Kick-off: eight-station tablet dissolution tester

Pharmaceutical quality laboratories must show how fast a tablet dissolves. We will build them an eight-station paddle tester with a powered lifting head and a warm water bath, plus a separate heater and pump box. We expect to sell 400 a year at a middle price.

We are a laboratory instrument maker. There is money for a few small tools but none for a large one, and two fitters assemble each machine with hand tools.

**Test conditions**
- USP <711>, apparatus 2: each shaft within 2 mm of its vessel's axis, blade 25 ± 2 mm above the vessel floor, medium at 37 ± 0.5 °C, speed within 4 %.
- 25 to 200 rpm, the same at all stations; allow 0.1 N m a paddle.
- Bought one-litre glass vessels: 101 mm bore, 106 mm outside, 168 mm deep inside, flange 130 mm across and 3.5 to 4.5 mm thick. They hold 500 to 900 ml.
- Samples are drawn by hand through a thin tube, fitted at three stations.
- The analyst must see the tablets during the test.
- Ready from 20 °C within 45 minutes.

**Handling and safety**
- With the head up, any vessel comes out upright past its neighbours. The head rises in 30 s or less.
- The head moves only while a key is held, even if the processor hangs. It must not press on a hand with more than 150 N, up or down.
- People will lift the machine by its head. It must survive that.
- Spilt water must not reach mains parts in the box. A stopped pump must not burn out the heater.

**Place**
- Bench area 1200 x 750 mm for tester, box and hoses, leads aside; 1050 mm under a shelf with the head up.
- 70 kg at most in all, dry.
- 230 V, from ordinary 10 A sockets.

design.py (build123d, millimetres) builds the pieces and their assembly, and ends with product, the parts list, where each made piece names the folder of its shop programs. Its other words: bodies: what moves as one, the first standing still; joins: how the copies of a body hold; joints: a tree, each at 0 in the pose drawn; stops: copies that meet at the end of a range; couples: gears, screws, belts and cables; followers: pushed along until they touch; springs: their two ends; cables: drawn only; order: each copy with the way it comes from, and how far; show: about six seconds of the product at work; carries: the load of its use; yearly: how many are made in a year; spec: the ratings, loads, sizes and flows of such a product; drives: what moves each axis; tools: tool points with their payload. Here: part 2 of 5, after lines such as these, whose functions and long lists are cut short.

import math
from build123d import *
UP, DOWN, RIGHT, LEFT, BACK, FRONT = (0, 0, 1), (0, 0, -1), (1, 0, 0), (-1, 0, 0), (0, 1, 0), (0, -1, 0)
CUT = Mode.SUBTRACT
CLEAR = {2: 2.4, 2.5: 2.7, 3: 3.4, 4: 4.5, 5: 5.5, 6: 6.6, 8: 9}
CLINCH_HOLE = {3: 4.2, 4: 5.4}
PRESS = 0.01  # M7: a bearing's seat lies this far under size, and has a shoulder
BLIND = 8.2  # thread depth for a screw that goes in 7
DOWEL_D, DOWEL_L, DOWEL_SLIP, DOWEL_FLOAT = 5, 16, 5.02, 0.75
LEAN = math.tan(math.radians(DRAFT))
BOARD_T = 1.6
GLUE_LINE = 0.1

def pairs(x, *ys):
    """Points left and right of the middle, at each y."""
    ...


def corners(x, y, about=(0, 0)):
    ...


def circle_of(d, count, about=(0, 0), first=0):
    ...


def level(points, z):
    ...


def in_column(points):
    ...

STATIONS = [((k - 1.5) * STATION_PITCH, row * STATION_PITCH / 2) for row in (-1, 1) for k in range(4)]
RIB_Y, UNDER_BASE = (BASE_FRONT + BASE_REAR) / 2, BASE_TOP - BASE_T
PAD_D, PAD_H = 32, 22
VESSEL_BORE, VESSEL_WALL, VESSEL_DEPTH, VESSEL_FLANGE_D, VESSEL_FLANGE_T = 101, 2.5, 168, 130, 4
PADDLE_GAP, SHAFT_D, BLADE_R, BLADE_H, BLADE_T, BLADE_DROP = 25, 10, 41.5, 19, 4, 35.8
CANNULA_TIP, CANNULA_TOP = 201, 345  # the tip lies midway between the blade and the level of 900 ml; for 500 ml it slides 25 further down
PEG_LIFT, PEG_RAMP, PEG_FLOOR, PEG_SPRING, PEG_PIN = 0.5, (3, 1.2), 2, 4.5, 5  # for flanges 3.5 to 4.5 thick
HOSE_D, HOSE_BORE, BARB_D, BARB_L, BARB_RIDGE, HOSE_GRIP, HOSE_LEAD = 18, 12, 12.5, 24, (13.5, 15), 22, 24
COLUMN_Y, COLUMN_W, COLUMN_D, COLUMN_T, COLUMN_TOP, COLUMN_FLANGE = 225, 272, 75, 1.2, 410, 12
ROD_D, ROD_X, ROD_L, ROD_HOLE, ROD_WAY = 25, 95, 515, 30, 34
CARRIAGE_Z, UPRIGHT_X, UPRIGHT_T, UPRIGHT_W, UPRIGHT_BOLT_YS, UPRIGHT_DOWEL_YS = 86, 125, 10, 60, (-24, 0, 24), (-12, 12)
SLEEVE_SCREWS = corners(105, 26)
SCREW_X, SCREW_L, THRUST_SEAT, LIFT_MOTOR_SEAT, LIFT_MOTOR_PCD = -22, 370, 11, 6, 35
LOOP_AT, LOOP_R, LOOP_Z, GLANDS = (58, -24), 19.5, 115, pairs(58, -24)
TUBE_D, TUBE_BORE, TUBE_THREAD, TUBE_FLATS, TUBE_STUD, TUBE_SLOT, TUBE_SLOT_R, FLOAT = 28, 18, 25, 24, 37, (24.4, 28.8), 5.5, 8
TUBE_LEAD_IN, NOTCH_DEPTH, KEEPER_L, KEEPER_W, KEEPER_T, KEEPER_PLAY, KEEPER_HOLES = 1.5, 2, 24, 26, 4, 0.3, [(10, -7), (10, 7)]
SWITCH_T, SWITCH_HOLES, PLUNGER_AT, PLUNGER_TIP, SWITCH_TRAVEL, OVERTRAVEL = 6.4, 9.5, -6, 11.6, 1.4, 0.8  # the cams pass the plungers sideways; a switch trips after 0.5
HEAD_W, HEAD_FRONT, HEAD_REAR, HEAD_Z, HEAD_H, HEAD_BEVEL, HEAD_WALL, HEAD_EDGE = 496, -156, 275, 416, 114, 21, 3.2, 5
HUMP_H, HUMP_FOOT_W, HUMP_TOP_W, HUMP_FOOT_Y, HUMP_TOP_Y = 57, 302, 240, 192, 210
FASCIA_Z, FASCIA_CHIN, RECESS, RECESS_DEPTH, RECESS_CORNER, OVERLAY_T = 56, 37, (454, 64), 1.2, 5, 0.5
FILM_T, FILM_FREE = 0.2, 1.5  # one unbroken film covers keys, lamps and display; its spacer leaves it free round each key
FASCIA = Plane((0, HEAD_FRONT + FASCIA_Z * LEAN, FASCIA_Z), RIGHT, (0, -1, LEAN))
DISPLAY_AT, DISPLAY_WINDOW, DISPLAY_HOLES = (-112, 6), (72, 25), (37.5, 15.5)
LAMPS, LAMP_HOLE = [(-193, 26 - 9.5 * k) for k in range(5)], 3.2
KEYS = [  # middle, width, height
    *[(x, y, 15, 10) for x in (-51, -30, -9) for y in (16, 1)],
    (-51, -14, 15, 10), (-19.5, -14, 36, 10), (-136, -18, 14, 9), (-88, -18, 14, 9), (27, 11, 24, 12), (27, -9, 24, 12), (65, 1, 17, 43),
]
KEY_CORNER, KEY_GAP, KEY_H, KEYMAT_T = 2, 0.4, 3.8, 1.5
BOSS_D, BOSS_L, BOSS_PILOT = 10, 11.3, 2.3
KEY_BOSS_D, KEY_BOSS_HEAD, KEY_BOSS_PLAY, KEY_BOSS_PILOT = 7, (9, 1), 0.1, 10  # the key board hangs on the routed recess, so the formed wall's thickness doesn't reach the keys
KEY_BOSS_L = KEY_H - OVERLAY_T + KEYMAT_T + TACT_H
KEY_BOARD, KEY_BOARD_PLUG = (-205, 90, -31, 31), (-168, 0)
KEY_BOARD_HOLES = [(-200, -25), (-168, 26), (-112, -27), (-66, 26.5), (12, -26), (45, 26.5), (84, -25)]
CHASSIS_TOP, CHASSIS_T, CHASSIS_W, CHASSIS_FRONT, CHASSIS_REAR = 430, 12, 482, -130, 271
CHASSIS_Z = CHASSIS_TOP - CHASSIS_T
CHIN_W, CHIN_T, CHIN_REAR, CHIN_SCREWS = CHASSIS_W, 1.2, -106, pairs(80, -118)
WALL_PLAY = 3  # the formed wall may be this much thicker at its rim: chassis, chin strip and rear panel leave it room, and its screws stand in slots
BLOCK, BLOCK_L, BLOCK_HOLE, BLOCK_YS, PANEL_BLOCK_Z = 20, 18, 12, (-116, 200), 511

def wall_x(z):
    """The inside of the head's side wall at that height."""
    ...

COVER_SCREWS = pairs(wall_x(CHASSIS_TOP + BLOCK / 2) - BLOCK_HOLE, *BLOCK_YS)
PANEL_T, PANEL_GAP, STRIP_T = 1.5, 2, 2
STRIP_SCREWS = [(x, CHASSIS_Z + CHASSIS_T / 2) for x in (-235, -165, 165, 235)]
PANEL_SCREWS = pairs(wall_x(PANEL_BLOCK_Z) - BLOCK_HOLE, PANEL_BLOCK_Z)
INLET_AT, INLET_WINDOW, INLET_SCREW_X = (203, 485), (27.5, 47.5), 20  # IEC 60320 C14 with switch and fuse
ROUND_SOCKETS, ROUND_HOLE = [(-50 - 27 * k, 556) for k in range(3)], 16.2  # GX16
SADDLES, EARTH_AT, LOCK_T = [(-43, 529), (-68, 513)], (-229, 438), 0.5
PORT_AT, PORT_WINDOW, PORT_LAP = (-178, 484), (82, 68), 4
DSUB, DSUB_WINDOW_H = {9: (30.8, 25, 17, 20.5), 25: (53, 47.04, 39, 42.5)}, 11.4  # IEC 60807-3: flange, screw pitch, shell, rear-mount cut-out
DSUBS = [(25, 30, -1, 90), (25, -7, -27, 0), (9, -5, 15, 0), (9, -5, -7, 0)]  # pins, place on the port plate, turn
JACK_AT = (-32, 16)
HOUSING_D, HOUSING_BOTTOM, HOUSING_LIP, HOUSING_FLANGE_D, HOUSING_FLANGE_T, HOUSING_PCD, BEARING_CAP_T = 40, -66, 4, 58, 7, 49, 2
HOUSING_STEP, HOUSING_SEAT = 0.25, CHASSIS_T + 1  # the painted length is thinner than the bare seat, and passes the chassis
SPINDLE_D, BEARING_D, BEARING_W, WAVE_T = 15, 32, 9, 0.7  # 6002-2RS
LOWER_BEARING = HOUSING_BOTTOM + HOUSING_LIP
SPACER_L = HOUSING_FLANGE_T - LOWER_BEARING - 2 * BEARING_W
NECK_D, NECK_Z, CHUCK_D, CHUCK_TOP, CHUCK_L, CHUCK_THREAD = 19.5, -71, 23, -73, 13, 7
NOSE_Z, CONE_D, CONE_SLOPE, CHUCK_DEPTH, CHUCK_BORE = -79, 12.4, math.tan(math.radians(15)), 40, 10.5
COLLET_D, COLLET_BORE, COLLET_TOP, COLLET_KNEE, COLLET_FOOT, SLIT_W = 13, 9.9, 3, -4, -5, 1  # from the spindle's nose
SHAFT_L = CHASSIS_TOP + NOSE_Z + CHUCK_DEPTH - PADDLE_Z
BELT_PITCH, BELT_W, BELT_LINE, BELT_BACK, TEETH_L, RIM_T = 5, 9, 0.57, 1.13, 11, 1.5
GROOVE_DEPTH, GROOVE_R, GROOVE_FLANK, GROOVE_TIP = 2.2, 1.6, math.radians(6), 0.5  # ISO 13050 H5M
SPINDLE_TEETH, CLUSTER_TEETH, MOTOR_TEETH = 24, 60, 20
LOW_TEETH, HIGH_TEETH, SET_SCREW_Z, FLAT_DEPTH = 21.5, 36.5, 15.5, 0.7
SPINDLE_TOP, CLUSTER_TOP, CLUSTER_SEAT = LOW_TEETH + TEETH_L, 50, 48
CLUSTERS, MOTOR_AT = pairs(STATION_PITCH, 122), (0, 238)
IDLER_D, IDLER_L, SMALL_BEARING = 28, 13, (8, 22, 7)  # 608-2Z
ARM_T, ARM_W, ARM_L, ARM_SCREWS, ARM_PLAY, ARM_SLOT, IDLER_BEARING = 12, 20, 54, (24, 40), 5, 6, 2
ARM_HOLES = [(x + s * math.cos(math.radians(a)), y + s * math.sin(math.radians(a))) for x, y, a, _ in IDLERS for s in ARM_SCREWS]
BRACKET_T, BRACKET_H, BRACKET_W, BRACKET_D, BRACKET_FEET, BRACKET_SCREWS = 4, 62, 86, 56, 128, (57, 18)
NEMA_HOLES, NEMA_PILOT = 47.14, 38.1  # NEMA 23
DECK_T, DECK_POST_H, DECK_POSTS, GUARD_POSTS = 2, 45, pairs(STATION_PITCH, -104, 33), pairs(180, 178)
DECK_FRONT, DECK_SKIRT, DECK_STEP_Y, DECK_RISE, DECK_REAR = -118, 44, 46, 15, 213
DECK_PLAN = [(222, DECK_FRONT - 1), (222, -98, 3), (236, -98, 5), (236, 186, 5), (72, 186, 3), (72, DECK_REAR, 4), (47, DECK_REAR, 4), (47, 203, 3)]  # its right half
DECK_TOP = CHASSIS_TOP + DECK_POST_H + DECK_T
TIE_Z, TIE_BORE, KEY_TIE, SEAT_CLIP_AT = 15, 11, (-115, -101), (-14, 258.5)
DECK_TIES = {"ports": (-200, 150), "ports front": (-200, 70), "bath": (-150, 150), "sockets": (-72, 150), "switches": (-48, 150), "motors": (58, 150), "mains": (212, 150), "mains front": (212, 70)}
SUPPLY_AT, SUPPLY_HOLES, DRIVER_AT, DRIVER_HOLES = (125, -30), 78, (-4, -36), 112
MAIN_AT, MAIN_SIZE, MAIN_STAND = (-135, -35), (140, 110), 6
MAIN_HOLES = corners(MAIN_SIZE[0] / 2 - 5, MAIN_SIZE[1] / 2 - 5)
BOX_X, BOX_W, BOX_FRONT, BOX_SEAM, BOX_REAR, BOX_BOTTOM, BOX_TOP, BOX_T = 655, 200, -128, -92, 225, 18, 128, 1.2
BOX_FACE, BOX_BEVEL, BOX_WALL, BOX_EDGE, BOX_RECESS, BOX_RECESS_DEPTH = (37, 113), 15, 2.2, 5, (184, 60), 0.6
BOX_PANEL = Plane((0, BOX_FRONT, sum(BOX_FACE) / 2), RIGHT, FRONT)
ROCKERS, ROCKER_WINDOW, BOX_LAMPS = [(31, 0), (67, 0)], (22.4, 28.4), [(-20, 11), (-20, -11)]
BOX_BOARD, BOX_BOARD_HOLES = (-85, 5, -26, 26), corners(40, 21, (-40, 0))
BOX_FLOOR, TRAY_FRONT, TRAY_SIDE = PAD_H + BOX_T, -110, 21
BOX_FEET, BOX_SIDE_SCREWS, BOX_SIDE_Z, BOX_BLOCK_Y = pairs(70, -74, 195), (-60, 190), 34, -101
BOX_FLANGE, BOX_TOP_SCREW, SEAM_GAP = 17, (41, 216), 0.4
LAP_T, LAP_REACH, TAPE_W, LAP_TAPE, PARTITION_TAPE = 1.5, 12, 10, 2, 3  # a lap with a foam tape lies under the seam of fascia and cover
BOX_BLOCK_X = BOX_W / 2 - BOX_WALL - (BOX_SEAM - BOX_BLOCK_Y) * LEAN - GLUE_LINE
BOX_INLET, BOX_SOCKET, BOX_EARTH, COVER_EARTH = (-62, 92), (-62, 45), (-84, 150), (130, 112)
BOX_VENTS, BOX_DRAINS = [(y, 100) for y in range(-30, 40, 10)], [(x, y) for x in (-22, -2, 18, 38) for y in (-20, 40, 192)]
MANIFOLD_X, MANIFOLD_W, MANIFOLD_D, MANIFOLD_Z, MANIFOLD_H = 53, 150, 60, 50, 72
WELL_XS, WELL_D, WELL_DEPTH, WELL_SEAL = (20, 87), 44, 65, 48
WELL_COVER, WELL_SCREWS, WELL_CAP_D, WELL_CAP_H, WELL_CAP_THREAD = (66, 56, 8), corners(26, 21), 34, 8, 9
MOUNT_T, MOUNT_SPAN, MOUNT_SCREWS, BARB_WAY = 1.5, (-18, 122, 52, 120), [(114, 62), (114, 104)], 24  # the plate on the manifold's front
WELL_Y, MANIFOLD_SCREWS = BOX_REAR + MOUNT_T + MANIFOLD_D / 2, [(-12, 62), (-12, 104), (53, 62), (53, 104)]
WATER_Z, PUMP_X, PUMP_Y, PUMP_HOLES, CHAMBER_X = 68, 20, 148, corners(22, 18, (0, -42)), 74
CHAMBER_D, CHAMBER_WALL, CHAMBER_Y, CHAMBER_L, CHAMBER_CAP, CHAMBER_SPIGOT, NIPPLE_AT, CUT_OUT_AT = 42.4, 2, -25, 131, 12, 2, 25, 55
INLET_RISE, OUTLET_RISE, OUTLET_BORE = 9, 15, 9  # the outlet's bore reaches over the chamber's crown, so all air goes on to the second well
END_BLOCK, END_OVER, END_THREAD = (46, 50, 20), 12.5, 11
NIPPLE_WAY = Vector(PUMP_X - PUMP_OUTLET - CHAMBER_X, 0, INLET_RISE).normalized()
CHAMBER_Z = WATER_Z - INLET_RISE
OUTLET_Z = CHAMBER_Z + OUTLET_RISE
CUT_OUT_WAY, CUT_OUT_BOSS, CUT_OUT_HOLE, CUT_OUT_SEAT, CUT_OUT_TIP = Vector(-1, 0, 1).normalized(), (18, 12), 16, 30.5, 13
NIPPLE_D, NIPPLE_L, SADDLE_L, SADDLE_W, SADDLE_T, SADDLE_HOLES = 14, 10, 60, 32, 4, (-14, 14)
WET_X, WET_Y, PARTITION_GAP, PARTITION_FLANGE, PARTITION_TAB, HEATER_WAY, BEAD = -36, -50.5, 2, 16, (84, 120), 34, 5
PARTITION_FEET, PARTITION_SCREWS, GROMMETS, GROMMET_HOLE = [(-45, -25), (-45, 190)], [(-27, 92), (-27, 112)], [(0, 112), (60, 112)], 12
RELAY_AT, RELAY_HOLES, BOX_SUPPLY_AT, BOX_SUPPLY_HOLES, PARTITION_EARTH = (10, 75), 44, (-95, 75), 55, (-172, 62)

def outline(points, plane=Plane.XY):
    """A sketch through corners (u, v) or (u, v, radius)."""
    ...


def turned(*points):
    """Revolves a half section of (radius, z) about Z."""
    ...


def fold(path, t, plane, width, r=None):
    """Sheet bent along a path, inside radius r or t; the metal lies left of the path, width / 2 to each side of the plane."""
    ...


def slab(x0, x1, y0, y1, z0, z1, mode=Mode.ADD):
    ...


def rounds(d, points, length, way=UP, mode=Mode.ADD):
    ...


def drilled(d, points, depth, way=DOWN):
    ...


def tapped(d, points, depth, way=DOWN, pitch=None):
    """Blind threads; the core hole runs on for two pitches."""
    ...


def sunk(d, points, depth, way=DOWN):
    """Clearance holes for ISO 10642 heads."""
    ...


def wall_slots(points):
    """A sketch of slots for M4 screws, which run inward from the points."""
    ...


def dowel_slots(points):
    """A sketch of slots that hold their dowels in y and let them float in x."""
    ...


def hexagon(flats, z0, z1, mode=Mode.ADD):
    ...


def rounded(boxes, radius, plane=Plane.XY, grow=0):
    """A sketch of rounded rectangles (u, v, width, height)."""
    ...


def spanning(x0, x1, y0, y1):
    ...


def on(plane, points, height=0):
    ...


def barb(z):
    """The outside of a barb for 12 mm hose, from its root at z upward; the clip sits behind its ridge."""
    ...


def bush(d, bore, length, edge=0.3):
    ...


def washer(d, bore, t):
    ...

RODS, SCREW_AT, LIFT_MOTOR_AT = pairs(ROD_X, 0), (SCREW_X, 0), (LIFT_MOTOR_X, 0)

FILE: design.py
# ---------------------------------------------------------------- head: chassis and spindles


HOUSING_SCREWS = [p for s in STATIONS for p in circle_of(HOUSING_PCD, 3, s, 90)]
KEEPER_X = SCREW_X + TUBE_FLATS / 2 - NOTCH_DEPTH + KEEPER_PLAY
KEEPER_SCREWS = in_column([(KEEPER_X + x, y) for x, y in KEEPER_HOLES])
CHASSIS_M4 = HOUSING_SCREWS + corners(*BRACKET_SCREWS, MOTOR_AT) + DECK_POSTS + GUARD_POSTS + KEEPER_SCREWS
CHASSIS_EARTH, VENT_D, CHASSIS_VENTS = (205, 225), 6, pairs(228, *range(110, 180, 12))
CHASSIS_SCREWS, CHASSIS_DOWELS = in_column(pairs(UPRIGHT_X, *UPRIGHT_BOLT_YS)), in_column([(UPRIGHT_X, y) for y in UPRIGHT_DOWEL_YS])
SEAT_SWITCH = Plane((SCREW_X - PLUNGER_AT, COLUMN_Y + TUBE_D / 2 + PLUNGER_TIP, CHASSIS_TOP + SWITCH_T / 2), RIGHT, FRONT)
SEAT_SCREWS = [(SEAT_SWITCH.origin.X + x, SEAT_SWITCH.origin.Y) for x, _ in pairs(SWITCH_HOLES / 2, 0)]


def make_chassis():
    with BuildPart() as chassis:
        extrude(rounded(spanning(-CHASSIS_W / 2, CHASSIS_W / 2, CHASSIS_FRONT, CHASSIS_REAR), 3), -CHASSIS_T)
        drilled(HOUSING_D, level(STATIONS, 0), CHASSIS_T)
        chamfer([e for wire in chassis.faces().sort_by(Axis.Z)[-1].inner_wires() for e in wire.edges()], 0.5)
        drilled(ROD_WAY, level(in_column(RODS), 0), CHASSIS_T)
        extrude(rounded([(SCREW_X, COLUMN_Y, *TUBE_SLOT)], TUBE_SLOT_R), -CHASSIS_T, mode=CUT)
        drilled(CLEAR[5], level(CHASSIS_SCREWS, 0), CHASSIS_T)
        drilled(DOWEL_SLIP, level(CHASSIS_DOWELS, 0), CHASSIS_T)
        # The left upright floats in its slots until it is tightened on its rod, so that the rods alone set the pitch of the guides
        extrude(dowel_slots([(-x, y) for x, y in CHASSIS_DOWELS]), -CHASSIS_T, mode=CUT)
        drilled(12, level(in_column(GLANDS), 0), CHASSIS_T)  # M12 x 1.5
        drilled(VENT_D, level(CHASSIS_VENTS, 0), CHASSIS_T)
        drilled(CLEAR[3], level(in_column(SLEEVE_SCREWS), 0), CHASSIS_T)
        extrude(wall_slots(COVER_SCREWS), -CHASSIS_T, mode=CUT)
        drilled(8, level(CLUSTERS, 0), CHASSIS_T)  # M8
        tapped(2, level(SEAT_SCREWS, 0), 5)
        tapped(3, level([SEAT_CLIP_AT], 0), BLIND)
        tapped(4, level(CHASSIS_M4 + [CHASSIS_EARTH], 0), BLIND)
        tapped(5, level(ARM_HOLES, 0), BLIND)
        tapped(3, level(CHIN_SCREWS, -CHASSIS_T), BLIND, UP)
        tapped(3, [(x, CHASSIS_REAR, z - CHASSIS_TOP) for x, z in STRIP_SCREWS], BLIND, FRONT)
    return chassis.part


def make_spindle_housing():
    r, rim, seat, top = HOUSING_D / 2 - 0.02, HOUSING_FLANGE_D / 2, BEARING_D / 2, HOUSING_FLANGE_T
    sleeve = HOUSING_D / 2 - HOUSING_STEP
    with BuildPart() as housing:
        turned((10.5, HOUSING_BOTTOM), (sleeve - 3, HOUSING_BOTTOM), (sleeve, HOUSING_BOTTOM + 3), (sleeve, -HOUSING_SEAT - 1), (r, -HOUSING_SEAT), (r, 0), (rim, 0), (rim, top - 0.5), (rim - 0.5, top),
               (seat + 0.5, top), (seat, top - 0.5), (seat, LOWER_BEARING), (14, LOWER_BEARING), (14, LOWER_BEARING - 1), (10.5, LOWER_BEARING - 1))
        drilled(CLEAR[4], level(circle_of(HOUSING_PCD, 3, first=90), top), top)
    return housing.part


def make_bearing_spacer():
    return bush(BEARING_D - 0.3, 28, SPACER_L)


def make_bearing_cap():
    with BuildPart() as cap:
        with BuildSketch():
            Circle(HOUSING_FLANGE_D / 2)
            Circle(13.5, mode=CUT)
            with Locations(*circle_of(HOUSING_PCD, 3, first=90)):
                Circle(CLEAR[4] / 2, mode=CUT)
        extrude(amount=BEARING_CAP_T)
    return cap.part


def make_spindle():
    """The collet sits in the cone of its nose; the paddle shaft bottoms in the bore, which sets its depth."""
    r, neck, cone = SPINDLE_D / 2 - 0.005, NECK_D / 2, (CONE_D - SHAFT_D) / 2 / CONE_SLOPE
    with BuildPart() as spindle:
        turned((0, NOSE_Z + cone), (SHAFT_D / 2, NOSE_Z + cone), (CONE_D / 2, NOSE_Z), (7.3, NOSE_Z), (8, NOSE_Z + 0.7), (8, CHUCK_TOP), (7.2, CHUCK_TOP), (7.2, NECK_Z),  # M16 x 1
               (neck, NECK_Z), (neck, LOWER_BEARING), (r, LOWER_BEARING), (r, SPINDLE_TOP - 0.6), (r - 0.6, SPINDLE_TOP), (0, SPINDLE_TOP))
        drilled(SHAFT_D, [(0, 0, NOSE_Z)], CHUCK_DEPTH - 0.6, UP)
        drilled(SHAFT_D - 0.2, [(0, 0, NOSE_Z)], CHUCK_DEPTH, UP)
        slab(-r, r, -r, FLAT_DEPTH - r, SET_SCREW_Z - 4, SET_SCREW_Z + 4, CUT)
    return spindle.part


def make_collet():
    """The nut draws it into the spindle's cone, which closes it on the paddle shaft."""
    r, bore = COLLET_D / 2, COLLET_BORE / 2
    with BuildPart() as collet:
        turned((bore, COLLET_FOOT), (r + COLLET_FOOT - COLLET_KNEE, COLLET_FOOT), (r, COLLET_KNEE), (r, (CONE_D / 2 - r) / CONE_SLOPE), (CONE_D / 2 - COLLET_TOP * CONE_SLOPE, COLLET_TOP), (bore, COLLET_TOP))
        slab(0, r, -SLIT_W / 2, SLIT_W / 2, COLLET_FOOT, COLLET_TOP, CUT)
    return collet.part


def make_chuck_nut():
    r, bore = CHUCK_D / 2, CHUCK_BORE / 2
    seat = lambda radius: (radius, NOSE_Z - CHUCK_TOP + COLLET_KNEE + radius - COLLET_D / 2)
    with BuildPart() as nut:
        turned((bore, -CHUCK_L), (r - 0.6, -CHUCK_L), (r, 0.6 - CHUCK_L), (r, -0.6), (r - 0.6, 0), (8, 0), (8, -CHUCK_THREAD), (7.5, -CHUCK_THREAD), seat(7.5), seat(bore))  # M16 x 1, knurled
    return nut.part


def make_paddle_shaft():
    r = SHAFT_D / 2 - 0.025
    with BuildPart() as shaft:
        turned((0, 0), (r - 0.3, 0), (r, 0.3), (r, SHAFT_L - 1), (r - 1, SHAFT_L), (0, SHAFT_L))
        slab(-BLADE_T / 2 - 0.05, BLADE_T / 2 + 0.05, -SHAFT_D, SHAFT_D, 0, BLADE_H, CUT)
    return shaft.part


def make_paddle_blade():
    """74.5 across the top and 42 across the bottom."""
    with BuildPart() as blade:
        with BuildSketch(Plane.YZ) as sketch:
            with Locations((0, BLADE_DROP)):
                Circle(BLADE_R)
            Rectangle(2 * BLADE_R, BLADE_H, align=(Align.CENTER, Align.MIN), mode=Mode.INTERSECT)
            fillet(sketch.vertices().group_by(Axis.Y)[-1], 1.2)
        extrude(amount=BLADE_T / 2, both=True)
    return blade.part


# ---------------------------------------------------------------- head: belt drive


def tip_r(teeth):
    return teeth * BELT_PITCH / (2 * math.pi) - BELT_LINE


def groove_form(teeth):
    """Half of the groove on +x: its root, the foot and the head of its flank, where the tip's radius meets the land, and the centres of both radii."""
    centre, along, across = Vector(tip_r(teeth) - GROOVE_DEPTH + GROOVE_R, 0), Vector(math.cos(GROOVE_FLANK), math.sin(GROOVE_FLANK)), Vector(-math.sin(GROOVE_FLANK), math.cos(GROOVE_FLANK))
    start, reach = centre + across * (GROOVE_R + GROOVE_TIP), tip_r(teeth) - GROOVE_TIP
    tip = start + along * (math.sqrt(reach ** 2 - start.dot(across) ** 2) - start.dot(along))
    return centre - Vector(GROOVE_R, 0), centre + across * GROOVE_R, tip - across * GROOVE_TIP, tip.normalized() * tip_r(teeth), centre, tip


def belt_grooves(teeth, z):
    """HTD 5M grooves, with a land on +x."""
    root, foot, head, land, *_ = groove_form(teeth)
    with BuildSketch(mode=Mode.PRIVATE) as groove:
        with BuildLine():
            RadiusArc(root, foot, GROOVE_R)
            Line(foot, head)
            RadiusArc(head, land, -GROOVE_TIP)
            Polyline(land, (land.X + 1, land.Y), (land.X + 1, 0))
            mirror(about=Plane.XZ)
        make_face()
    with BuildSketch(Plane.XY.offset(z)) as sketch:
        with PolarLocations(0, teeth, 180 / teeth):
            add(groove.sketch)
    extrude(sketch.sketch, TEETH_L, mode=CUT)


PULLEY_HUB, MOTOR_HUB, MOTOR_HUB_TOP = 28, 22, 58
MOTOR_SET_SCREW_Z = (HIGH_TEETH + TEETH_L + RIM_T + MOTOR_HUB_TOP) / 2


def make_spindle_pulley():
    r, bore, foot, hub = tip_r(SPINDLE_TEETH), SPINDLE_D / 2 + 0.01, HOUSING_FLANGE_T + WAVE_T, PULLEY_HUB / 2
    with BuildPart() as pulley:
        turned((bore + 0.4, foot), (10, foot), (10, 11), (hub, 11), (hub, LOW_TEETH - RIM_T), (r + 3, LOW_TEETH - RIM_T), (r + 3, LOW_TEETH), (r, LOW_TEETH), (r, SPINDLE_TOP), (bore, SPINDLE_TOP), (bore, foot + 0.4))
        belt_grooves(SPINDLE_TEETH, LOW_TEETH)
        drilled(4, [(0, 0, SET_SCREW_Z)], PULLEY_HUB, FRONT)  # M4
    return pulley.part


def make_cluster_pulley():
    """The motor belt turns its large wheel; its small wheel drives four spindles."""
    small, large, seat, rim = tip_r(SPINDLE_TEETH), tip_r(CLUSTER_TEETH), (SMALL_BEARING[1] - PRESS) / 2, HIGH_TEETH + TEETH_L
    with BuildPart() as pulley:
        turned((seat + 0.5, LOW_TEETH), (small, LOW_TEETH), (small, SPINDLE_TOP), (small + 3, SPINDLE_TOP), (small + 3, HIGH_TEETH), (large, HIGH_TEETH), (large, rim), (large + 2.5, rim),
               (large + 2.5, CLUSTER_TOP), (9, CLUSTER_TOP), (9, CLUSTER_SEAT), (seat, CLUSTER_SEAT), (seat, LOW_TEETH + 0.5))
        belt_grooves(SPINDLE_TEETH, LOW_TEETH)
        belt_grooves(CLUSTER_TEETH, HIGH_TEETH)
    return pulley.part


def make_motor_pulley():
    r, rim, hub = tip_r(MOTOR_TEETH), HIGH_TEETH + TEETH_L, MOTOR_HUB / 2
    with BuildPart() as pulley:
        turned((4, HIGH_TEETH), (r, HIGH_TEETH), (r, rim), (r + 2.5, rim), (r + 2.5, rim + RIM_T), (hub, rim + RIM_T), (hub, MOTOR_HUB_TOP), (4.4, MOTOR_HUB_TOP), (4, MOTOR_HUB_TOP - 0.4))
        belt_grooves(MOTOR_TEETH, HIGH_TEETH)
        drilled(4, [(0, 0, MOTOR_SET_SCREW_Z)], MOTOR_HUB, FRONT)  # M4
    return pulley.part


def pillar(length):
    """Its nose bears on the bearing's inner ring only."""
    with BuildPart() as part:
        turned((4.1, 0), (8.5, 0), (9, 0.5), (9, length - 4), (6, length - 4), (6, length), (4.1, length))
    return part.part


def make_cluster_pillar():
    return pillar(LOW_TEETH)


def make_short_pillar():
    return pillar(LOW_TEETH + IDLER_BEARING - ARM_T)


def make_tall_pillar():
    return pillar(HIGH_TEETH + IDLER_BEARING - ARM_T)


def make_cluster_spacer():
    return bush(12, 8.2, CLUSTER_SEAT - LOW_TEETH - 2 * SMALL_BEARING[2])


def make_idler():
    """z = 0 is the lower edge of its belt track."""
    r, seat, top, floor = IDLER_D / 2, (SMALL_BEARING[1] - PRESS) / 2, IDLER_L - 1, IDLER_BEARING + SMALL_BEARING[2]
    with BuildPart() as idler:
        turned((seat + 0.5, -1), (r + 2, -1), (r + 2, 0), (r, 0), (r, TEETH_L), (r + 2, TEETH_L), (r + 2, top), (9, top), (9, floor), (seat, floor), (seat, -0.5))
    return idler.part


def make_idler_arm():
    """The slot sets the belt's tension."""
    with BuildPart() as arm:
        with BuildSketch():
            with Locations((-ARM_W / 2, 0)):
                Rectangle(ARM_L + ARM_W / 2, ARM_W, align=(Align.MIN, Align.CENTER))
            Circle(4, mode=CUT)  # M8
            with Locations((sum(ARM_SCREWS) / 2, 0)):
                SlotCenterToCenter(ARM_SCREWS[1] - ARM_SCREWS[0] + 2 * ARM_PLAY, ARM_SLOT, mode=CUT)
        extrude(amount=ARM_T)
    return arm.part


def make_motor_bracket():
    x, feet = BRACKET_W / 2, BRACKET_FEET / 2
    with BuildPart() as bracket:
        fold([(feet, BRACKET_T), (x, BRACKET_T), (x, BRACKET_H), (-x, BRACKET_H), (-x, BRACKET_T), (-feet, BRACKET_T)], BRACKET_T, Plane.XZ, BRACKET_D)
        drilled(NEMA_PILOT + 0.3, [(0, 0, BRACKET_H)], BRACKET_T)
        drilled(4, level(corners(NEMA_HOLES / 2, NEMA_HOLES / 2), BRACKET_H), BRACKET_T)  # M4
        drilled(CLEAR[4], level(corners(*BRACKET_SCREWS), BRACKET_T), BRACKET_T)
    return bracket.part


# ---------------------------------------------------------------- head: electronics and covers

SUPPLY_SCREWS = [(SUPPLY_AT[0] + side * SUPPLY_HOLES / 2, SUPPLY_AT[1]) for side in (-1, 1)]
DRIVER_SCREWS = [(DRIVER_AT[0], DRIVER_AT[1] + side * DRIVER_HOLES / 2) for side in (-1, 1)]
MAIN_SCREWS = [(MAIN_AT[0] + x, MAIN_AT[1] + y) for x, y in MAIN_HOLES]


def make_deck():
    with BuildPart() as deck:
        fold([(DECK_REAR + 1, DECK_RISE), (DECK_STEP_Y, DECK_RISE), (DECK_STEP_Y, 0), (DECK_FRONT, 0), (DECK_FRONT, -DECK_SKIRT)], DECK_T, Plane.YZ, CHASSIS_W)
        extrude(outline(DECK_PLAN + [(-x, *rest) for x, *rest in DECK_PLAN[::-1]]), DECK_TOP, both=True, mode=Mode.INTERSECT)
        drilled(CLEAR[4], level(DECK_POSTS, 0) + level(GUARD_POSTS, DECK_RISE), DECK_T)
        drilled(CLEAR[3], level([*SUPPLY_SCREWS, KEY_TIE], 0) + level(DECK_TIES.values(), DECK_RISE), DECK_T)
        drilled(GROMMET_HOLE, level(in_column(GLANDS), DECK_RISE), DECK_T)
        drilled(CLINCH_HOLE[4], level(DRIVER_SCREWS, 0), DECK_T)
        drilled(CLINCH_HOLE[3], level(MAIN_SCREWS, 0), DECK_T)
    return deck.part


def board(span, holes, small=()):
    with BuildPart() as part:
        extrude(rounded(spanning(*span), 2), BOARD_T)
        drilled(3.2, level(holes, 0), BOARD_T, UP)
        if small:
            drilled(CLEAR[2.5], level(small, 0), BOARD_T, UP)
    return part.part


def make_main_board():
    return board((-MAIN_SIZE[0] / 2, MAIN_SIZE[0] / 2, -MAIN_SIZE[1] / 2, MAIN_SIZE[1] / 2), MAIN_HOLES)


def make_key_board():
    return board(KEY_BOARD, KEY_BOARD_HOLES, corners(*DISPLAY_HOLES, DISPLAY_AT))


def head_skin(rear=HEAD_REAR, low=0.0):
    """The head's outside, from its lower edge up."""
    x, crease, top = HEAD_W / 2, HEAD_H - HEAD_BEVEL, HEAD_H + HUMP_H
    with BuildPart() as skin:
        extrude(outline([(HEAD_FRONT + low * LEAN, low), (rear, low), (rear, HEAD_H), (HEAD_FRONT + crease * LEAN + HEAD_BEVEL, HEAD_H), (HEAD_FRONT + crease * LEAN, crease)], Plane.YZ), HEAD_W, both=True)
        extrude(outline([(low * LEAN - x, low), (x - low * LEAN, low), (x - HEAD_H * LEAN, HEAD_H), (HEAD_H * LEAN - x, HEAD_H)], Plane.XZ), 2 * rear, both=True, mode=Mode.INTERSECT)
        with BuildPart():
            extrude(outline([(HUMP_FOOT_Y, HEAD_H), (rear, HEAD_H), (rear, top), (HUMP_TOP_Y, top)], Plane.YZ), HEAD_W, both=True)
            extrude(outline([(-HUMP_FOOT_W / 2, HEAD_H), (HUMP_FOOT_W / 2, HEAD_H), (HUMP_TOP_W / 2, top), (-HUMP_TOP_W / 2, top)], Plane.XZ), 2 * rear, both=True, mode=Mode.INTERSECT)
        at_foot = lambda e: abs(e.center().Z - HEAD_H) < 0.01 and abs(e.center().X) < HUMP_FOOT_W / 2 + 1 and HUMP_FOOT_Y - 1 < e.center().Y < rear - 1
        fillet([e for e in skin.edges() if e.center().Z > low + 1 and e.center().Y < rear - 1 and not at_foot(e)], HEAD_EDGE)
        fillet([e for e in skin.edges() if at_foot(e)], 2)
    return skin.part


def fascia_windows(plane, gap=KEY_GAP):
    """The openings for keys and display."""
    return rounded(KEYS, KEY_CORNER, plane, gap) + rounded([(*DISPLAY_AT, *DISPLAY_WINDOW)], 1.6, plane)


def make_head_cover():
    with BuildPart() as cover:
        add(head_skin())
        offset(amount=-HEAD_WALL, openings=[cover.faces().sort_by(Axis.Z)[0], cover.faces().sort_by(Axis.Y)[-1]])
        across = Plane(FASCIA.origin, FASCIA.y_dir, RIGHT)
        extrude(outline([(5 - FASCIA_CHIN, 5), (-FASCIA_CHIN - 25, 5), (-FASCIA_CHIN - 25, -25)], across), HEAD_W, both=True, mode=CUT)
        extrude(rounded([(0, 0, *RECESS)], RECESS_CORNER, FASCIA), -RECESS_DEPTH, mode=CUT)
        extrude(fascia_windows(FASCIA), -HEAD_WALL - 1, mode=CUT)
        drilled(LAMP_HOLE, on(FASCIA, LAMPS), HEAD_WALL + 1, -FASCIA.z_dir)
        drilled(KEY_BOSS_D, on(FASCIA, KEY_BOARD_HOLES), HEAD_WALL + 1, -FASCIA.z_dir)
        drilled(KEY_BOSS_HEAD[0], on(FASCIA, KEY_BOARD_HOLES), RECESS_DEPTH + KEY_BOSS_HEAD[1], -FASCIA.z_dir)
    return cover.part


def make_chin_strip():
    """Closes the bevel under the fascia."""
    crease, way = FASCIA.from_local_coords((0, -FASCIA_CHIN, 0)), (-FASCIA.y_dir - FASCIA.z_dir).normalized()
    lift = HEAD_Z - CHASSIS_Z
    start, knee = crease + way * 5.2, crease + way * ((-CHIN_T - lift - crease.Z) / way.Z)
    with BuildPart() as strip:
        fold([(start.Y, start.Z + lift), (knee.Y, -CHIN_T), (CHIN_REAR, -CHIN_T)], CHIN_T, Plane.YZ, CHIN_W)
        drilled(CLEAR[3], level(CHIN_SCREWS, 0), CHIN_T)
        extrude(wall_slots(COVER_SCREWS[:2]), -CHIN_T, mode=CUT)
    return strip.part


def glue_block(way):
    """Its end at x = 0 leans like the wall that it is cemented to."""
    h = BLOCK / 2
    with BuildPart() as block:
        extrude(outline([(-BLOCK_L, -h), (h * LEAN, -h), (-h * LEAN, h), (-BLOCK_L, h)], Plane.XZ), h, both=True)
        drilled(4, [Vector(-BLOCK_HOLE, 0, 0) - Vector(way) * h], BLOCK, way)  # M4
    return block.part


def make_cover_block():
    return glue_block(UP)


def make_panel_block():
    return glue_block(BACK)


def make_board_boss():
    return bush(BOSS_D, BOSS_PILOT, BOSS_L)


def make_key_boss():
    """z = 0 bears the key board; the head lies flush in the recess."""
    r, head, under = (KEY_BOSS_D - KEY_BOSS_PLAY) / 2, KEY_BOSS_HEAD[0] / 2 - KEY_BOSS_PLAY, KEY_BOSS_L - KEY_BOSS_HEAD[1]
    with BuildPart() as boss:
        turned((0, 0), (r - 0.4, 0), (r, 0.4), (r, under), (head, under), (head, KEY_BOSS_L), (0, KEY_BOSS_L))
        drilled(BOSS_PILOT, [(0, 0, 0)], KEY_BOSS_PILOT, UP)
    return boss.part


def make_keymat():
    """It lies on the switches, and its keys reach to the film. z = 0 is the front of its web."""
    with BuildPart() as mat:
        extrude(outline([(-147, -26, 2), (-124, -26, 2), (-124, -21), (-100, -21), (-100, -26, 2), (-4, -26, 2), (-4, -20.5), (50, -20.5), (50, -25, 2), (78, -25, 2), (78, 27, 2), (52, 27, 2), (52, 21), (0, 21), (0, 24, 2),
                         (-60.5, 24, 2), (-60.5, 20), (-66, 20, 2), (-66, -12.5), (-147, -12.5, 2)]), KEYMAT_T, DOWN)
        extrude(rounded(KEYS, KEY_CORNER), KEY_H)
        chamfer(mat.edges().group_by(Axis.Z)[-1], 0.5)
    return mat.part

def make_overlay_spacer():
    with BuildPart() as spacer:
        extrude(rounded([(0, 0, *RECESS)], RECESS_CORNER, grow=-1), OVERLAY_T)
        extrude(fascia_windows(Plane.XY, FILM_FREE), OVERLAY_T, mode=CUT)
        drilled(LAMP_HOLE, level(LAMPS, 0), OVERLAY_T, UP)
    return spacer.part


def make_overlay():
    with BuildPart() as overlay:
        extrude(rounded([(0, 0, *RECESS)], RECESS_CORNER, grow=-1), FILM_T)
    return overlay.part


def inlet_cut(at, plane, t):
    """Window and screw holes of the mains inlet."""
    extrude(rounded([(*at, *INLET_WINDOW)], 1, plane), t, mode=CUT)
    drilled(CLEAR[3], on(plane, [(at[0] + side * INLET_SCREW_X, at[1]) for side in (-1, 1)]), t, plane.z_dir)


def make_rear_panel():
    """Lies flat, outside down; y is the height above the bench."""
    inset = HEAD_WALL + PANEL_GAP
    slope = (HUMP_FOOT_W - HUMP_TOP_W) / 2 / HUMP_H
    shoulder, top, mitre = HEAD_Z + HEAD_H - inset, HEAD_Z + HEAD_H + HUMP_H - inset, inset * (math.hypot(1, slope) - slope)
    half = [(wall_x(CHASSIS_Z) - WALL_PLAY, CHASSIS_Z, 1), (wall_x(shoulder) - WALL_PLAY, shoulder, 2), (HUMP_FOOT_W / 2 - mitre, shoulder, 5), (HUMP_TOP_W / 2 - mitre, top, 2)]
    with BuildPart() as panel:
        extrude(outline(half + [(-x, z, r) for x, z, r in half[::-1]]), PANEL_T, UP)
        inlet_cut(INLET_AT, Plane.XY, PANEL_T)
        extrude(rounded([(*PORT_AT, *PORT_WINDOW)], 3), PANEL_T, mode=CUT)
        drilled(ROUND_HOLE, level(ROUND_SOCKETS, 0), PANEL_T, UP)
        drilled(CLEAR[3], level(STRIP_SCREWS + SADDLES, 0), PANEL_T, UP)
        drilled(CLEAR[4], level([EARTH_AT], 0), PANEL_T, UP)
        extrude(wall_slots(PANEL_SCREWS), PANEL_T, mode=CUT)
    return panel.part


def make_rear_strip():
    with BuildPart() as strip:
        extrude(rounded([(0, 0, CHASSIS_W, CHASSIS_T)], 1), STRIP_T)
        drilled(CLEAR[3], [(x, 0, 0) for x, _ in STRIP_SCREWS], STRIP_T, UP)
    return strip.part


JACK_SCREWS = [p for pins, x, y, turn in DSUBS for p in circle_of(DSUB[pins][1], 2, (x, y), turn)]


def make_port_plate():
    with BuildPart() as plate:
        with BuildSketch():
            RectangleRounded(PORT_WINDOW[0] + 2 * PORT_LAP, PORT_WINDOW[1] + 2 * PORT_LAP, 3)
            for pins, x, y, turn in DSUBS:
                with Locations((x, y)):
                    RectangleRounded(DSUB[pins][3], DSUB_WINDOW_H, 2, rotation=turn, mode=CUT)
                    SlotCenterToCenter(DSUB[pins][1], 3.3, rotation=turn, mode=CUT)
            with Locations(JACK_AT):
                Circle(4.1, mode=CUT)
        extrude(amount=PANEL_T)
    return plate.part


# ---------------------------------------------------------------- heater box

REAR_WALL = Plane((0, BOX_REAR, 0), RIGHT, FRONT)
SADDLE_Y = CHAMBER_Y + CHAMBER_L / 2
DRY = Plane((WET_X - BOX_T, 0, 0), FRONT, LEFT)
BOX_M4 = [(PUMP_X + x, PUMP_Y + y) for x, y in PUMP_HOLES] + [(CHAMBER_X, SADDLE_Y + y) for y in SADDLE_HOLES]
RELAY_SCREWS = [(RELAY_AT[0], RELAY_AT[1] + side * RELAY_HOLES / 2) for side in (-1, 1)]
BOX_SUPPLY_SCREWS = [(BOX_SUPPLY_AT[0] + side * BOX_SUPPLY_HOLES / 2, BOX_SUPPLY_AT[1]) for side in (-1, 1)]
BARB_WAYS = [(PUMP_X, WATER_Z), (CHAMBER_X, OUTLET_Z)]
BOX_BLOCK_SCREWS = pairs(BOX_BLOCK_X - BLOCK_HOLE, BOX_BLOCK_Y)


def make_box_tray():
    """The partition braces its rear wall, and the cover is screwed to that wall's top flange."""
    x, bend, front, top = BOX_W / 2 - BOX_T, 2 * BOX_T, BOX_SEAM + 3, BOX_TOP - BOX_T
    with BuildPart() as tray:
        fold([(-x, PAD_H + TRAY_SIDE), (-x, PAD_H), (x, PAD_H), (x, PAD_H + TRAY_SIDE)], BOX_T, Plane.XZ.offset(-(front + BOX_REAR - bend - 1) / 2), BOX_REAR - bend - 1 - front)
        fold([(TRAY_FRONT, PAD_H), (BOX_REAR, PAD_H), (BOX_REAR, top), (BOX_REAR - BOX_FLANGE, top)], BOX_T, Plane.YZ, 2 * (x - bend - 1))
        slab(SEAM_GAP - x, x - SEAM_GAP, BOX_REAR - BOX_T, BOX_REAR, PAD_H + bend + 1, BOX_TOP - BOX_EDGE)
        drilled(CLEAR[6], level(BOX_FEET, BOX_FLOOR), BOX_T)
        drilled(CLEAR[4], level(BOX_M4 + BOX_BLOCK_SCREWS + [BOX_EARTH], BOX_FLOOR), BOX_T)
        drilled(CLEAR[3], level(PARTITION_FEET, BOX_FLOOR), BOX_T)
        drilled(CLEAR[3], on(REAR_WALL, PARTITION_SCREWS), BOX_T, FRONT)
        drilled(CLINCH_HOLE[3], level([BOX_TOP_SCREW], top), BOX_T)
        extrude(rounded([(*drain, 4, 30) for drain in BOX_DRAINS], 1.5, Plane.XY.offset(PAD_H)), BOX_T, mode=CUT)
        drilled(CLINCH_HOLE[3], [(-x, y, BOX_SIDE_Z) for y in BOX_SIDE_SCREWS], 2 * x, RIGHT)
        inlet_cut(BOX_INLET, REAR_WALL, BOX_T)
        drilled(ROUND_HOLE, on(REAR_WALL, [BOX_SOCKET]), BOX_T, FRONT)
        drilled(BARB_WAY, on(REAR_WALL, BARB_WAYS), BOX_T, FRONT)
        drilled(CLEAR[4], on(REAR_WALL, MANIFOLD_SCREWS), BOX_T, FRONT)
    return tray.part


def make_box_partition():
    """Bare zinc, so that it bonds the supply's case and the relay's heat sink to its earth stud."""
    low, right, rear, (tab_low, tab_high) = BOX_FLOOR + 2 * BOX_T + 1, BOX_W / 2 - BOX_T - PARTITION_GAP, BOX_REAR - BOX_T, PARTITION_TAB
    feet, top = (WET_Y + 6, rear - 16), BOX_TOP - BOX_T - PARTITION_GAP
    with BuildPart() as wall:
        fold([(right, WET_Y), (WET_X, WET_Y), (WET_X, rear - 2 * BOX_T - 1)], BOX_T, Plane.XY.offset((low + top) / 2), top - low)
        fillet(wall.edges().filter_by(Axis.Y).sort_by_distance((right, WET_Y, top))[0], BOX_EDGE - BOX_T - PARTITION_GAP)
        slab(WET_X + BOX_T + 1, right, WET_Y - BOX_T, WET_Y, BOX_FLOOR, low)
        slab(right - 1.4, right, WET_Y - BOX_T, WET_Y, BOX_FLOOR, BOX_SIDE_Z + 6, CUT)  # passes the tray's clinch nut
        fold([(WET_X, rear - 20), (WET_X, rear - BOX_T), (WET_X + PARTITION_FLANGE, rear - BOX_T)], BOX_T, Plane.XY.offset((tab_low + tab_high) / 2), tab_high - tab_low)
        fold([(WET_X - PARTITION_FLANGE, BOX_FLOOR), (WET_X, BOX_FLOOR), (WET_X, low + 5)], BOX_T, Plane.XZ.offset(-sum(feet) / 2), feet[1] - feet[0])
        drilled(HEATER_WAY, [(CHAMBER_X, WET_Y, CHAMBER_Z)], BOX_T, FRONT)
        drilled(GROMMET_HOLE, [(x, WET_Y, z) for x, z in GROMMETS], BOX_T, FRONT)
        drilled(CLINCH_HOLE[3], level(PARTITION_FEET, BOX_FLOOR), BOX_T, UP)
        drilled(CLINCH_HOLE[3], on(REAR_WALL, PARTITION_SCREWS, BOX_T), BOX_T, FRONT)
        drilled(CLEAR[4], on(DRY, [*RELAY_SCREWS, PARTITION_EARTH]), BOX_T, RIGHT)
        drilled(CLEAR[3], on(DRY, BOX_SUPPLY_SCREWS), BOX_T, RIGHT)
    return wall.part


def make_partition_bead():
    """On the wet side: up the tray's lip, along the floor, up the rear wall and under its flange."""
    lip, rear, flange = BOX_W / 2 - BOX_T * 2, BOX_REAR - BOX_T, BOX_TOP - 2 * BOX_T
    neighbours = [make_box_tray(), make_box_partition()]
    with BuildPart() as bead:
        slab(lip - BEAD, lip, WET_Y, WET_Y + BEAD, BOX_FLOOR, PAD_H + TRAY_SIDE)
        slab(WET_X, lip, WET_Y, WET_Y + BEAD, BOX_FLOOR, BOX_FLOOR + BEAD)
        slab(WET_X, WET_X + BEAD, WET_Y, rear, BOX_FLOOR, BOX_FLOOR + BEAD)
        slab(WET_X, WET_X + BEAD, rear - BEAD, rear, BOX_FLOOR, flange)
        slab(WET_X, WET_X + BEAD, BOX_REAR - BOX_FLANGE, rear, flange - BEAD, flange)
        add(neighbours, mode=CUT)
    return bead.part


def make_partition_seal():
    """Stuck inside the cover; the partition's edges press 1 into it."""
    x, top, left, y = BOX_W / 2 - BOX_T, BOX_TOP - BOX_T, WET_X - (BOX_T + TAPE_W) / 2, WET_Y - BOX_T / 2
    with BuildPart() as seal:
        fold([(x, PAD_H + TRAY_SIDE), (x, top), (left, top)], PARTITION_TAPE, Plane.XZ.offset(-y), TAPE_W, BOX_EDGE - BOX_T - PARTITION_TAPE)
        slab(left, left + TAPE_W, y, BOX_REAR - BOX_FLANGE, top - PARTITION_TAPE, top)
    return seal.part


def make_manifold_plate():
    """Lies flat; y is the height above the bench."""
    with BuildPart() as plate:
        extrude(rounded(spanning(*MOUNT_SPAN), 2), MOUNT_T)
        drilled(BARB_WAY, level(BARB_WAYS, 0), MOUNT_T, UP)
        drilled(CLEAR[4], level(MANIFOLD_SCREWS + MOUNT_SCREWS, 0), MOUNT_T, UP)
    return plate.part


def arch(inset, low):
    """The path over the box's sides and top, so far inside them."""
    x, top = BOX_W / 2 - inset, BOX_TOP - inset
    return [(x, low), (x, top), (-x, top), (-x, low)]


def make_box_cover():
    x, front = BOX_W / 2, BOX_SEAM + SEAM_GAP
    with BuildPart() as cover:
        fold(arch(0, BOX_BOTTOM), BOX_T, Plane.XZ.offset(-(front + BOX_REAR) / 2), BOX_REAR - front, BOX_EDGE - BOX_T)
        drilled(CLEAR[3], [(-x, y, BOX_SIDE_Z) for y in BOX_SIDE_SCREWS], BOX_W, RIGHT)
        drilled(CLEAR[4], [(-x, *COVER_EARTH)], BOX_T, RIGHT)
        drilled(CLEAR[3], level([BOX_TOP_SCREW], BOX_TOP), BOX_T)
        extrude(rounded([(*vent, 3, 24) for vent in BOX_VENTS], 1, Plane.YZ), BOX_W, mode=CUT)  # on the side away from the bath
    return cover.part


LAP_INSET, LAP_FOOT = BOX_WALL + LAP_REACH * LEAN + GLUE_LINE, PAD_H + TRAY_SIDE + 1


def make_fascia_lap():
    """Cemented into the fascia, it reaches as far under the cover; a spill stays in the seam and runs down the sides."""
    with BuildPart() as lap:
        fold(arch(LAP_INSET, LAP_FOOT), LAP_T, Plane.XZ.offset(-BOX_SEAM), 2 * LAP_REACH)
    return lap.part


def make_lap_seal():
    """The cover presses it to 1.3."""
    with BuildPart() as seal:
        fold(arch(LAP_INSET - LAP_TAPE, LAP_FOOT), LAP_TAPE, Plane.XZ.offset(-BOX_SEAM - TAPE_W / 2), TAPE_W, 2 * LAP_T)
    return seal.part


def box_nose(rear=BOX_SEAM):
    """The fascia's outside."""
    x, (low, high), depth, more = BOX_W / 2, BOX_FACE, BOX_SEAM - BOX_FRONT, (rear - BOX_SEAM) * LEAN
    knee, lean = BOX_FRONT + BOX_BEVEL, (depth - BOX_BEVEL) * LEAN
    with BuildPart() as nose:
        extrude(outline([(BOX_FRONT, low), (knee, BOX_BOTTOM + lean), (rear, BOX_BOTTOM - more), (rear, BOX_TOP + more), (knee, BOX_TOP - lean), (BOX_FRONT, high)], Plane.YZ), BOX_W, both=True)
        extrude(outline([(depth * LEAN - x, BOX_FRONT), (x - depth * LEAN, BOX_FRONT), (x + more, rear), (-x - more, rear)]), 2 * BOX_TOP, UP, mode=Mode.INTERSECT)
        fillet([e for e in nose.edges() if e.center().Y < rear - 1], BOX_EDGE)
    return nose.part


def make_box_fascia():
    with BuildPart() as fascia:
        add(box_nose())
        offset(amount=-BOX_WALL, openings=fascia.faces().sort_by(Axis.Y)[-1])
        extrude(rounded([(0, 0, *BOX_RECESS)], RECESS_CORNER, BOX_PANEL), -BOX_RECESS_DEPTH, mode=CUT)
        extrude(rounded([(*at, *ROCKER_WINDOW) for at in ROCKERS], 1.6, BOX_PANEL), -BOX_WALL - 1, mode=CUT)
        drilled(LAMP_HOLE, on(BOX_PANEL, BOX_LAMPS), BOX_WALL + 1, BACK)
        drilled(10, level(BOX_BLOCK_SCREWS, BOX_BOTTOM - 1), BOX_WALL + 3, UP)
    return fascia.part


def make_box_overlay():
    with BuildPart() as overlay:
        extrude(rounded([(0, 0, *BOX_RECESS)], RECESS_CORNER, grow=-1), OVERLAY_T)
        extrude(rounded([(*at, *ROCKER_WINDOW) for at in ROCKERS], 1.6, grow=0.8), OVERLAY_T, mode=CUT)
        drilled(LAMP_HOLE, level(BOX_LAMPS, 0), OVERLAY_T, UP)
    return overlay.part


def make_heater_board():
    return board(BOX_BOARD, BOX_BOARD_HOLES)


WELLS = [(x - MANIFOLD_X, 0) for x in WELL_XS]
WELL_COVER_SCREWS = [(a + x, y) for a, _ in WELLS for x, y in WELL_SCREWS]
MANIFOLD_PORTS = [  # mouth, way in, depth to the well, thread: from the bath, to the pump, from the heater, to the bath
    ((-MANIFOLD_W / 2, 0, WATER_Z - MANIFOLD_Z), RIGHT, 26, 11), ((PUMP_X - MANIFOLD_X, -MANIFOLD_D / 2, WATER_Z - MANIFOLD_Z), BACK, 20, 14),
    ((CHAMBER_X - MANIFOLD_X, -MANIFOLD_D / 2, OUTLET_Z - MANIFOLD_Z), BACK, 26, 11), ((WELLS[1][0], MANIFOLD_D / 2, WATER_Z - MANIFOLD_Z), FRONT, 20, 14),
]
MANIFOLD_FIXINGS = [(x - MANIFOLD_X, -MANIFOLD_D / 2, z - MANIFOLD_Z) for x, z in MANIFOLD_SCREWS + MOUNT_SCREWS]
SEAL_GROOVE = (2.7, 1.5)


def make_manifold():
    """One well settles dirt before the pump, the other traps air after the heater."""
    with BuildPart() as block:
        extrude(rounded([(0, 0, MANIFOLD_W, MANIFOLD_D)], 4), MANIFOLD_H)
        drilled(WELL_D, level(WELLS, MANIFOLD_H), WELL_DEPTH)
        with BuildSketch(Plane.XY.offset(MANIFOLD_H)):
            with Locations(*WELLS):
                Circle(WELL_SEAL / 2 + 1 + SEAL_GROOVE[0] / 2)
                Circle(WELL_SEAL / 2 + 1 - SEAL_GROOVE[0] / 2, mode=CUT)
        extrude(amount=-SEAL_GROOVE[1], mode=CUT)
        tapped(4, level(WELL_COVER_SCREWS, MANIFOLD_H), 9.5)
        for mouth, way, depth, threaded in MANIFOLD_PORTS:
            drilled(14.5, [mouth], depth, way)
            drilled(16, [mouth], threaded, way)  # M16 x 1.5
        tapped(4, MANIFOLD_FIXINGS, 12, BACK)
    return block.part


def make_well_cover():
    w, d, t = WELL_COVER
    with BuildPart() as cover:
        extrude(rounded([(0, 0, w, d)], 5), t)
        chamfer(cover.edges().group_by(Axis.Z)[-1], 0.8)
        drilled(20, [(0, 0, t)], t)  # M20 x 1.5
        drilled(25.4, [(0, 0, t)], SEAL_GROOVE[1])
        sunk(4, level(WELL_SCREWS, t), t)
    return cover.part


def make_well_cap():
    """Slackened, it bleeds the air from its well, which primes the pump."""
    r = WELL_CAP_D / 2
    with BuildPart() as cap:
        turned((0, -WELL_CAP_THREAD), (9, -WELL_CAP_THREAD), (10, 1 - WELL_CAP_THREAD), (10, -2), (9.2, -2), (9.2, 0), (14, 0), (14, 3), (r, 4), (r, WELL_CAP_H, 1.5), (0, WELL_CAP_H))  # M20 x 1.5
    return cap.part


CHAMBER_BORE = CHAMBER_D - 2 * CHAMBER_WALL


def make_chamber_tube():
    """Lies along y."""
    with BuildPart() as tube:
        rounds(CHAMBER_D, [(0, 0, 0)], CHAMBER_L, BACK)
        drilled(CHAMBER_BORE, [(0, 0, 0)], CHAMBER_L, BACK)
        drilled(NIPPLE_D + 0.5, [(0, NIPPLE_AT, 0)], CHAMBER_D, NIPPLE_WAY)
        drilled(CUT_OUT_HOLE, [(0, CUT_OUT_AT, 0)], CHAMBER_D, CUT_OUT_WAY)
    return tube.part


def make_chamber_head():
    r, spigot = CHAMBER_D / 2, CHAMBER_BORE / 2 - 0.15
    with BuildPart() as head:
        turned((0, -CHAMBER_SPIGOT), (spigot - 0.5, -CHAMBER_SPIGOT), (spigot, 0.5 - CHAMBER_SPIGOT), (spigot, 0), (r, 0), (r, CHAMBER_CAP - 0.5), (r - 0.5, CHAMBER_CAP), (0, CHAMBER_CAP))
        drilled(30, [(0, 0, CHAMBER_CAP)], CHAMBER_CAP + CHAMBER_SPIGOT)  # M30 x 1.5 for the heater
    return head.part


END_SOCKET = CHAMBER_D + 0.2


def make_chamber_end():
    """The origin is the outlet's mouth, and y points down; the tube stands in a socket."""
    w, h, t = END_BLOCK
    with BuildPart() as end:
        slab(-w / 2, w / 2, -END_OVER, h - END_OVER, -t, 0)
        drilled(END_SOCKET, [(0, OUTLET_RISE, -t)], CHAMBER_SPIGOT, UP)
        drilled(OUTLET_BORE, [(0, 0, 0)], t)
        tapped(16, [(0, 0, 0)], END_THREAD, pitch=1.5)  # for the flow switch
    return end.part


def make_chamber_nipple():
    """z = 0 is the tube's outside."""
    with BuildPart() as nipple:
        turned((4.5, -4), (NIPPLE_D / 2 + 0.2, -4), (NIPPLE_D / 2 + 0.2, NIPPLE_L), *barb(NIPPLE_L), (4.5, NIPPLE_L + BARB_L))
    return nipple.part


def make_cut_out_boss():
    """Its shoulder stands on the tube, and so sets the probe's depth."""
    (d, h), spigot, shoulder = CUT_OUT_BOSS, CUT_OUT_HOLE / 2 - 0.1, CHAMBER_D / 2 - CUT_OUT_SEAT
    with BuildPart() as boss:
        turned((0, -h), (spigot, -h), (spigot, shoulder), (d / 2, shoulder), (d / 2, -0.4), (d / 2 - 0.4, 0), (0, 0))
        drilled(10, [(0, 0, 0)], h)  # M10 x 1
    return boss.part


def make_chamber_saddle():
    axis = CHAMBER_Z - BOX_FLOOR
    with BuildPart() as saddle:
        fold([(-SADDLE_L / 2, axis - 15), (-SADDLE_L / 2, 0), (SADDLE_L / 2, 0), (SADDLE_L / 2, axis - 15)], SADDLE_T, Plane.YZ, SADDLE_W + 4)
        drilled(CHAMBER_D, [(0, -SADDLE_L, axis)], 2 * SADDLE_L, BACK)
        drilled(4, [(0, y, 0) for y in SADDLE_HOLES], SADDLE_T, UP)  # M4
    return saddle.part


# ---------------------------------------------------------------- bought parts

CAP_HEAD = {2: (3.8, 1.5), 3: (5.5, 2.5), 4: (7, 3), 5: (8.5, 4), 6: (10, 5), 8: (13, 6)}  # ISO 4762: head, key
SMALL_KEY = {3: 2, 4: 2.5, 5: 3}


def shank(d, length):
    return [(0, -length), (d / 2 - 0.12 * min(d, 5), -length), (d / 2, 0.12 * min(d, 5) - length)]


def cap_screw(d, length):
    head, key = CAP_HEAD[d]
    with BuildPart() as screw:
        turned(*shank(d, length), (d / 2, 0), (head / 2, 0), (head / 2, 0.9 * d), (0.45 * head, d), (0, d))
        hexagon(key, 0.45 * d, d, CUT)
    return screw.part


def button_screw(d, length):
    with BuildPart() as screw:
        turned(*shank(d, length), (d / 2, 0), (0.95 * d, 0), (0.95 * d, 0.1 * d), (0.78 * d, 0.33 * d), (0.42 * d, 0.55 * d), (0, 0.55 * d))
        hexagon(SMALL_KEY[d], 0.15 * d, d, CUT)
    return screw.part


def flat_screw(d, length):
    with BuildPart() as screw:
        turned(*shank(d, length), (d / 2, -0.62 * d), (1.12 * d, 0), (0, 0))
        hexagon(SMALL_KEY[d], -0.45 * d, 0, CUT)
    return screw.part


def pan_screw(d, length, point=None):
    head, high = {2.5: (5, 2.1), 2.9: (5.5, 2.4), 3: (5.6, 2.4), 4: (8, 3.1)}[d]
    with BuildPart() as screw:
        turned(*(point or shank(d, length)), (d / 2, 0), (head / 2, 0), (head / 2, 0.45 * high), (0.3 * head, high), (0, high))
        for w, h in ((d / 2, d / 8), (d / 8, d / 2)):
            slab(-w, w, -h, h, 0.4 * high, high, CUT)
    return screw.part


def hex_bolt(d, length, flats, high):
    with BuildPart() as bolt:
        turned(*shank(d, length), (d / 2, 0), (0, 0))
        hexagon(flats, 0, high)
    return bolt.part


def set_screw(d, length):
    with BuildPart() as screw:
        turned(*shank(d, length), (d / 2, 0), (0, 0))
        hexagon(d / 2, -2.3, 0, CUT)
    return screw.part


def nut(d, flats, high):
    with BuildPart() as part:
        hexagon(flats, 0, high)
        drilled(d, [(0, 0, 0)], high, UP)
    return part.part


def clinch_nut(d, body, high):
    with BuildPart() as part:
        turned((d / 2, -0.9), (CLINCH_HOLE[d] / 2, -0.9), (CLINCH_HOLE[d] / 2, 0), (body / 2, 0), (body / 2, high), (d / 2, high))
    return part.part


def dowel(d, length):
    with BuildPart() as pin:
        turned((0, 0), (d / 2 - 0.5, 0), (d / 2, 0.5), (d / 2, length - 0.5), (d / 2 - 0.5, length), (0, length))
    return pin.part


def bearing(bore, d, width):
    """Its inner and its outer ring."""
    split = bore + 0.32 * (d - bore)
    return washer(split, bore, width), bush(d, split + 0.6, width)


def o_ring(bore, cord):
    with BuildPart() as ring:
        Torus((bore + cord) / 2, cord / 2)
    return ring.part


def make_levelling_foot():
    with BuildPart() as foot:
        turned((0, 0), (14, 0), (14, 5), (9, 12), (5, 12), (5, UNDER_BASE - 1.5), (0, UNDER_BASE - 1.5))
        hexagon(14, 12, 18)
    return foot.part


def make_buffer():
    """z = 0 is the face with the stud."""
    with BuildPart() as buffer:
        turned(*shank(6, 10), (3, 0), (PAD_D / 2, 0), (PAD_D / 2, PAD_H, 2), (0, PAD_H))
    return buffer.part


def make_vessel():
    """z = 0 is its rim."""
    r, outer = VESSEL_BORE / 2, VESSEL_BORE / 2 + VESSEL_WALL
    with BuildPart() as vessel:
        with BuildSketch(Plane.XZ):
            with BuildLine():
                Polyline((r, r - VESSEL_DEPTH), (r, 0), (VESSEL_FLANGE_D / 2, 0), (VESSEL_FLANGE_D / 2, -VESSEL_FLANGE_T), (outer, -VESSEL_FLANGE_T), (outer, r - VESSEL_DEPTH))
                for radius in (r, outer):
                    CenterArc((0, r - VESSEL_DEPTH), radius, -90, 90)
                Line((0, -VESSEL_DEPTH), (0, -VESSEL_DEPTH - VESSEL_WALL))
            make_face()
        revolve(axis=Axis.Z)
    return vessel.part


def make_cannula():
    """z = 0 is its tip; the Luer hub points to +x."""
    high = CANNULA_TOP - CANNULA_TIP
    with BuildPart() as cannula:
        with BuildLine(Plane.XZ) as path:
            FilletPolyline((0, 0), (0, high), (12, high), radius=6)
        with BuildSketch():
            Circle(1.5)
            Circle(1, mode=CUT)
        sweep(path=path.wire())
        revolve(outline([(1, 11), (2.5, 11), (3.2, 16), (3.2, 24), (2.1, 24), (1, 14)], Plane((0, 0, high), UP, FRONT)), Axis((0, 0, high), RIGHT))
    return cannula.part


def make_cannula_stopper():
    """The cannula slides in it to the depth that the volume asks."""
    with BuildPart() as stopper:
        turned((1.45, -4), (3.9, -4), (3.9, 0), (6.5, 0), (6.5, 1.5), (14, 1.5), (14, 8, 2), (1.45, 8))
    return stopper.part


PEG_SHOULDER = PEG_LIFT + PEG_FLOOR + PEG_SPRING
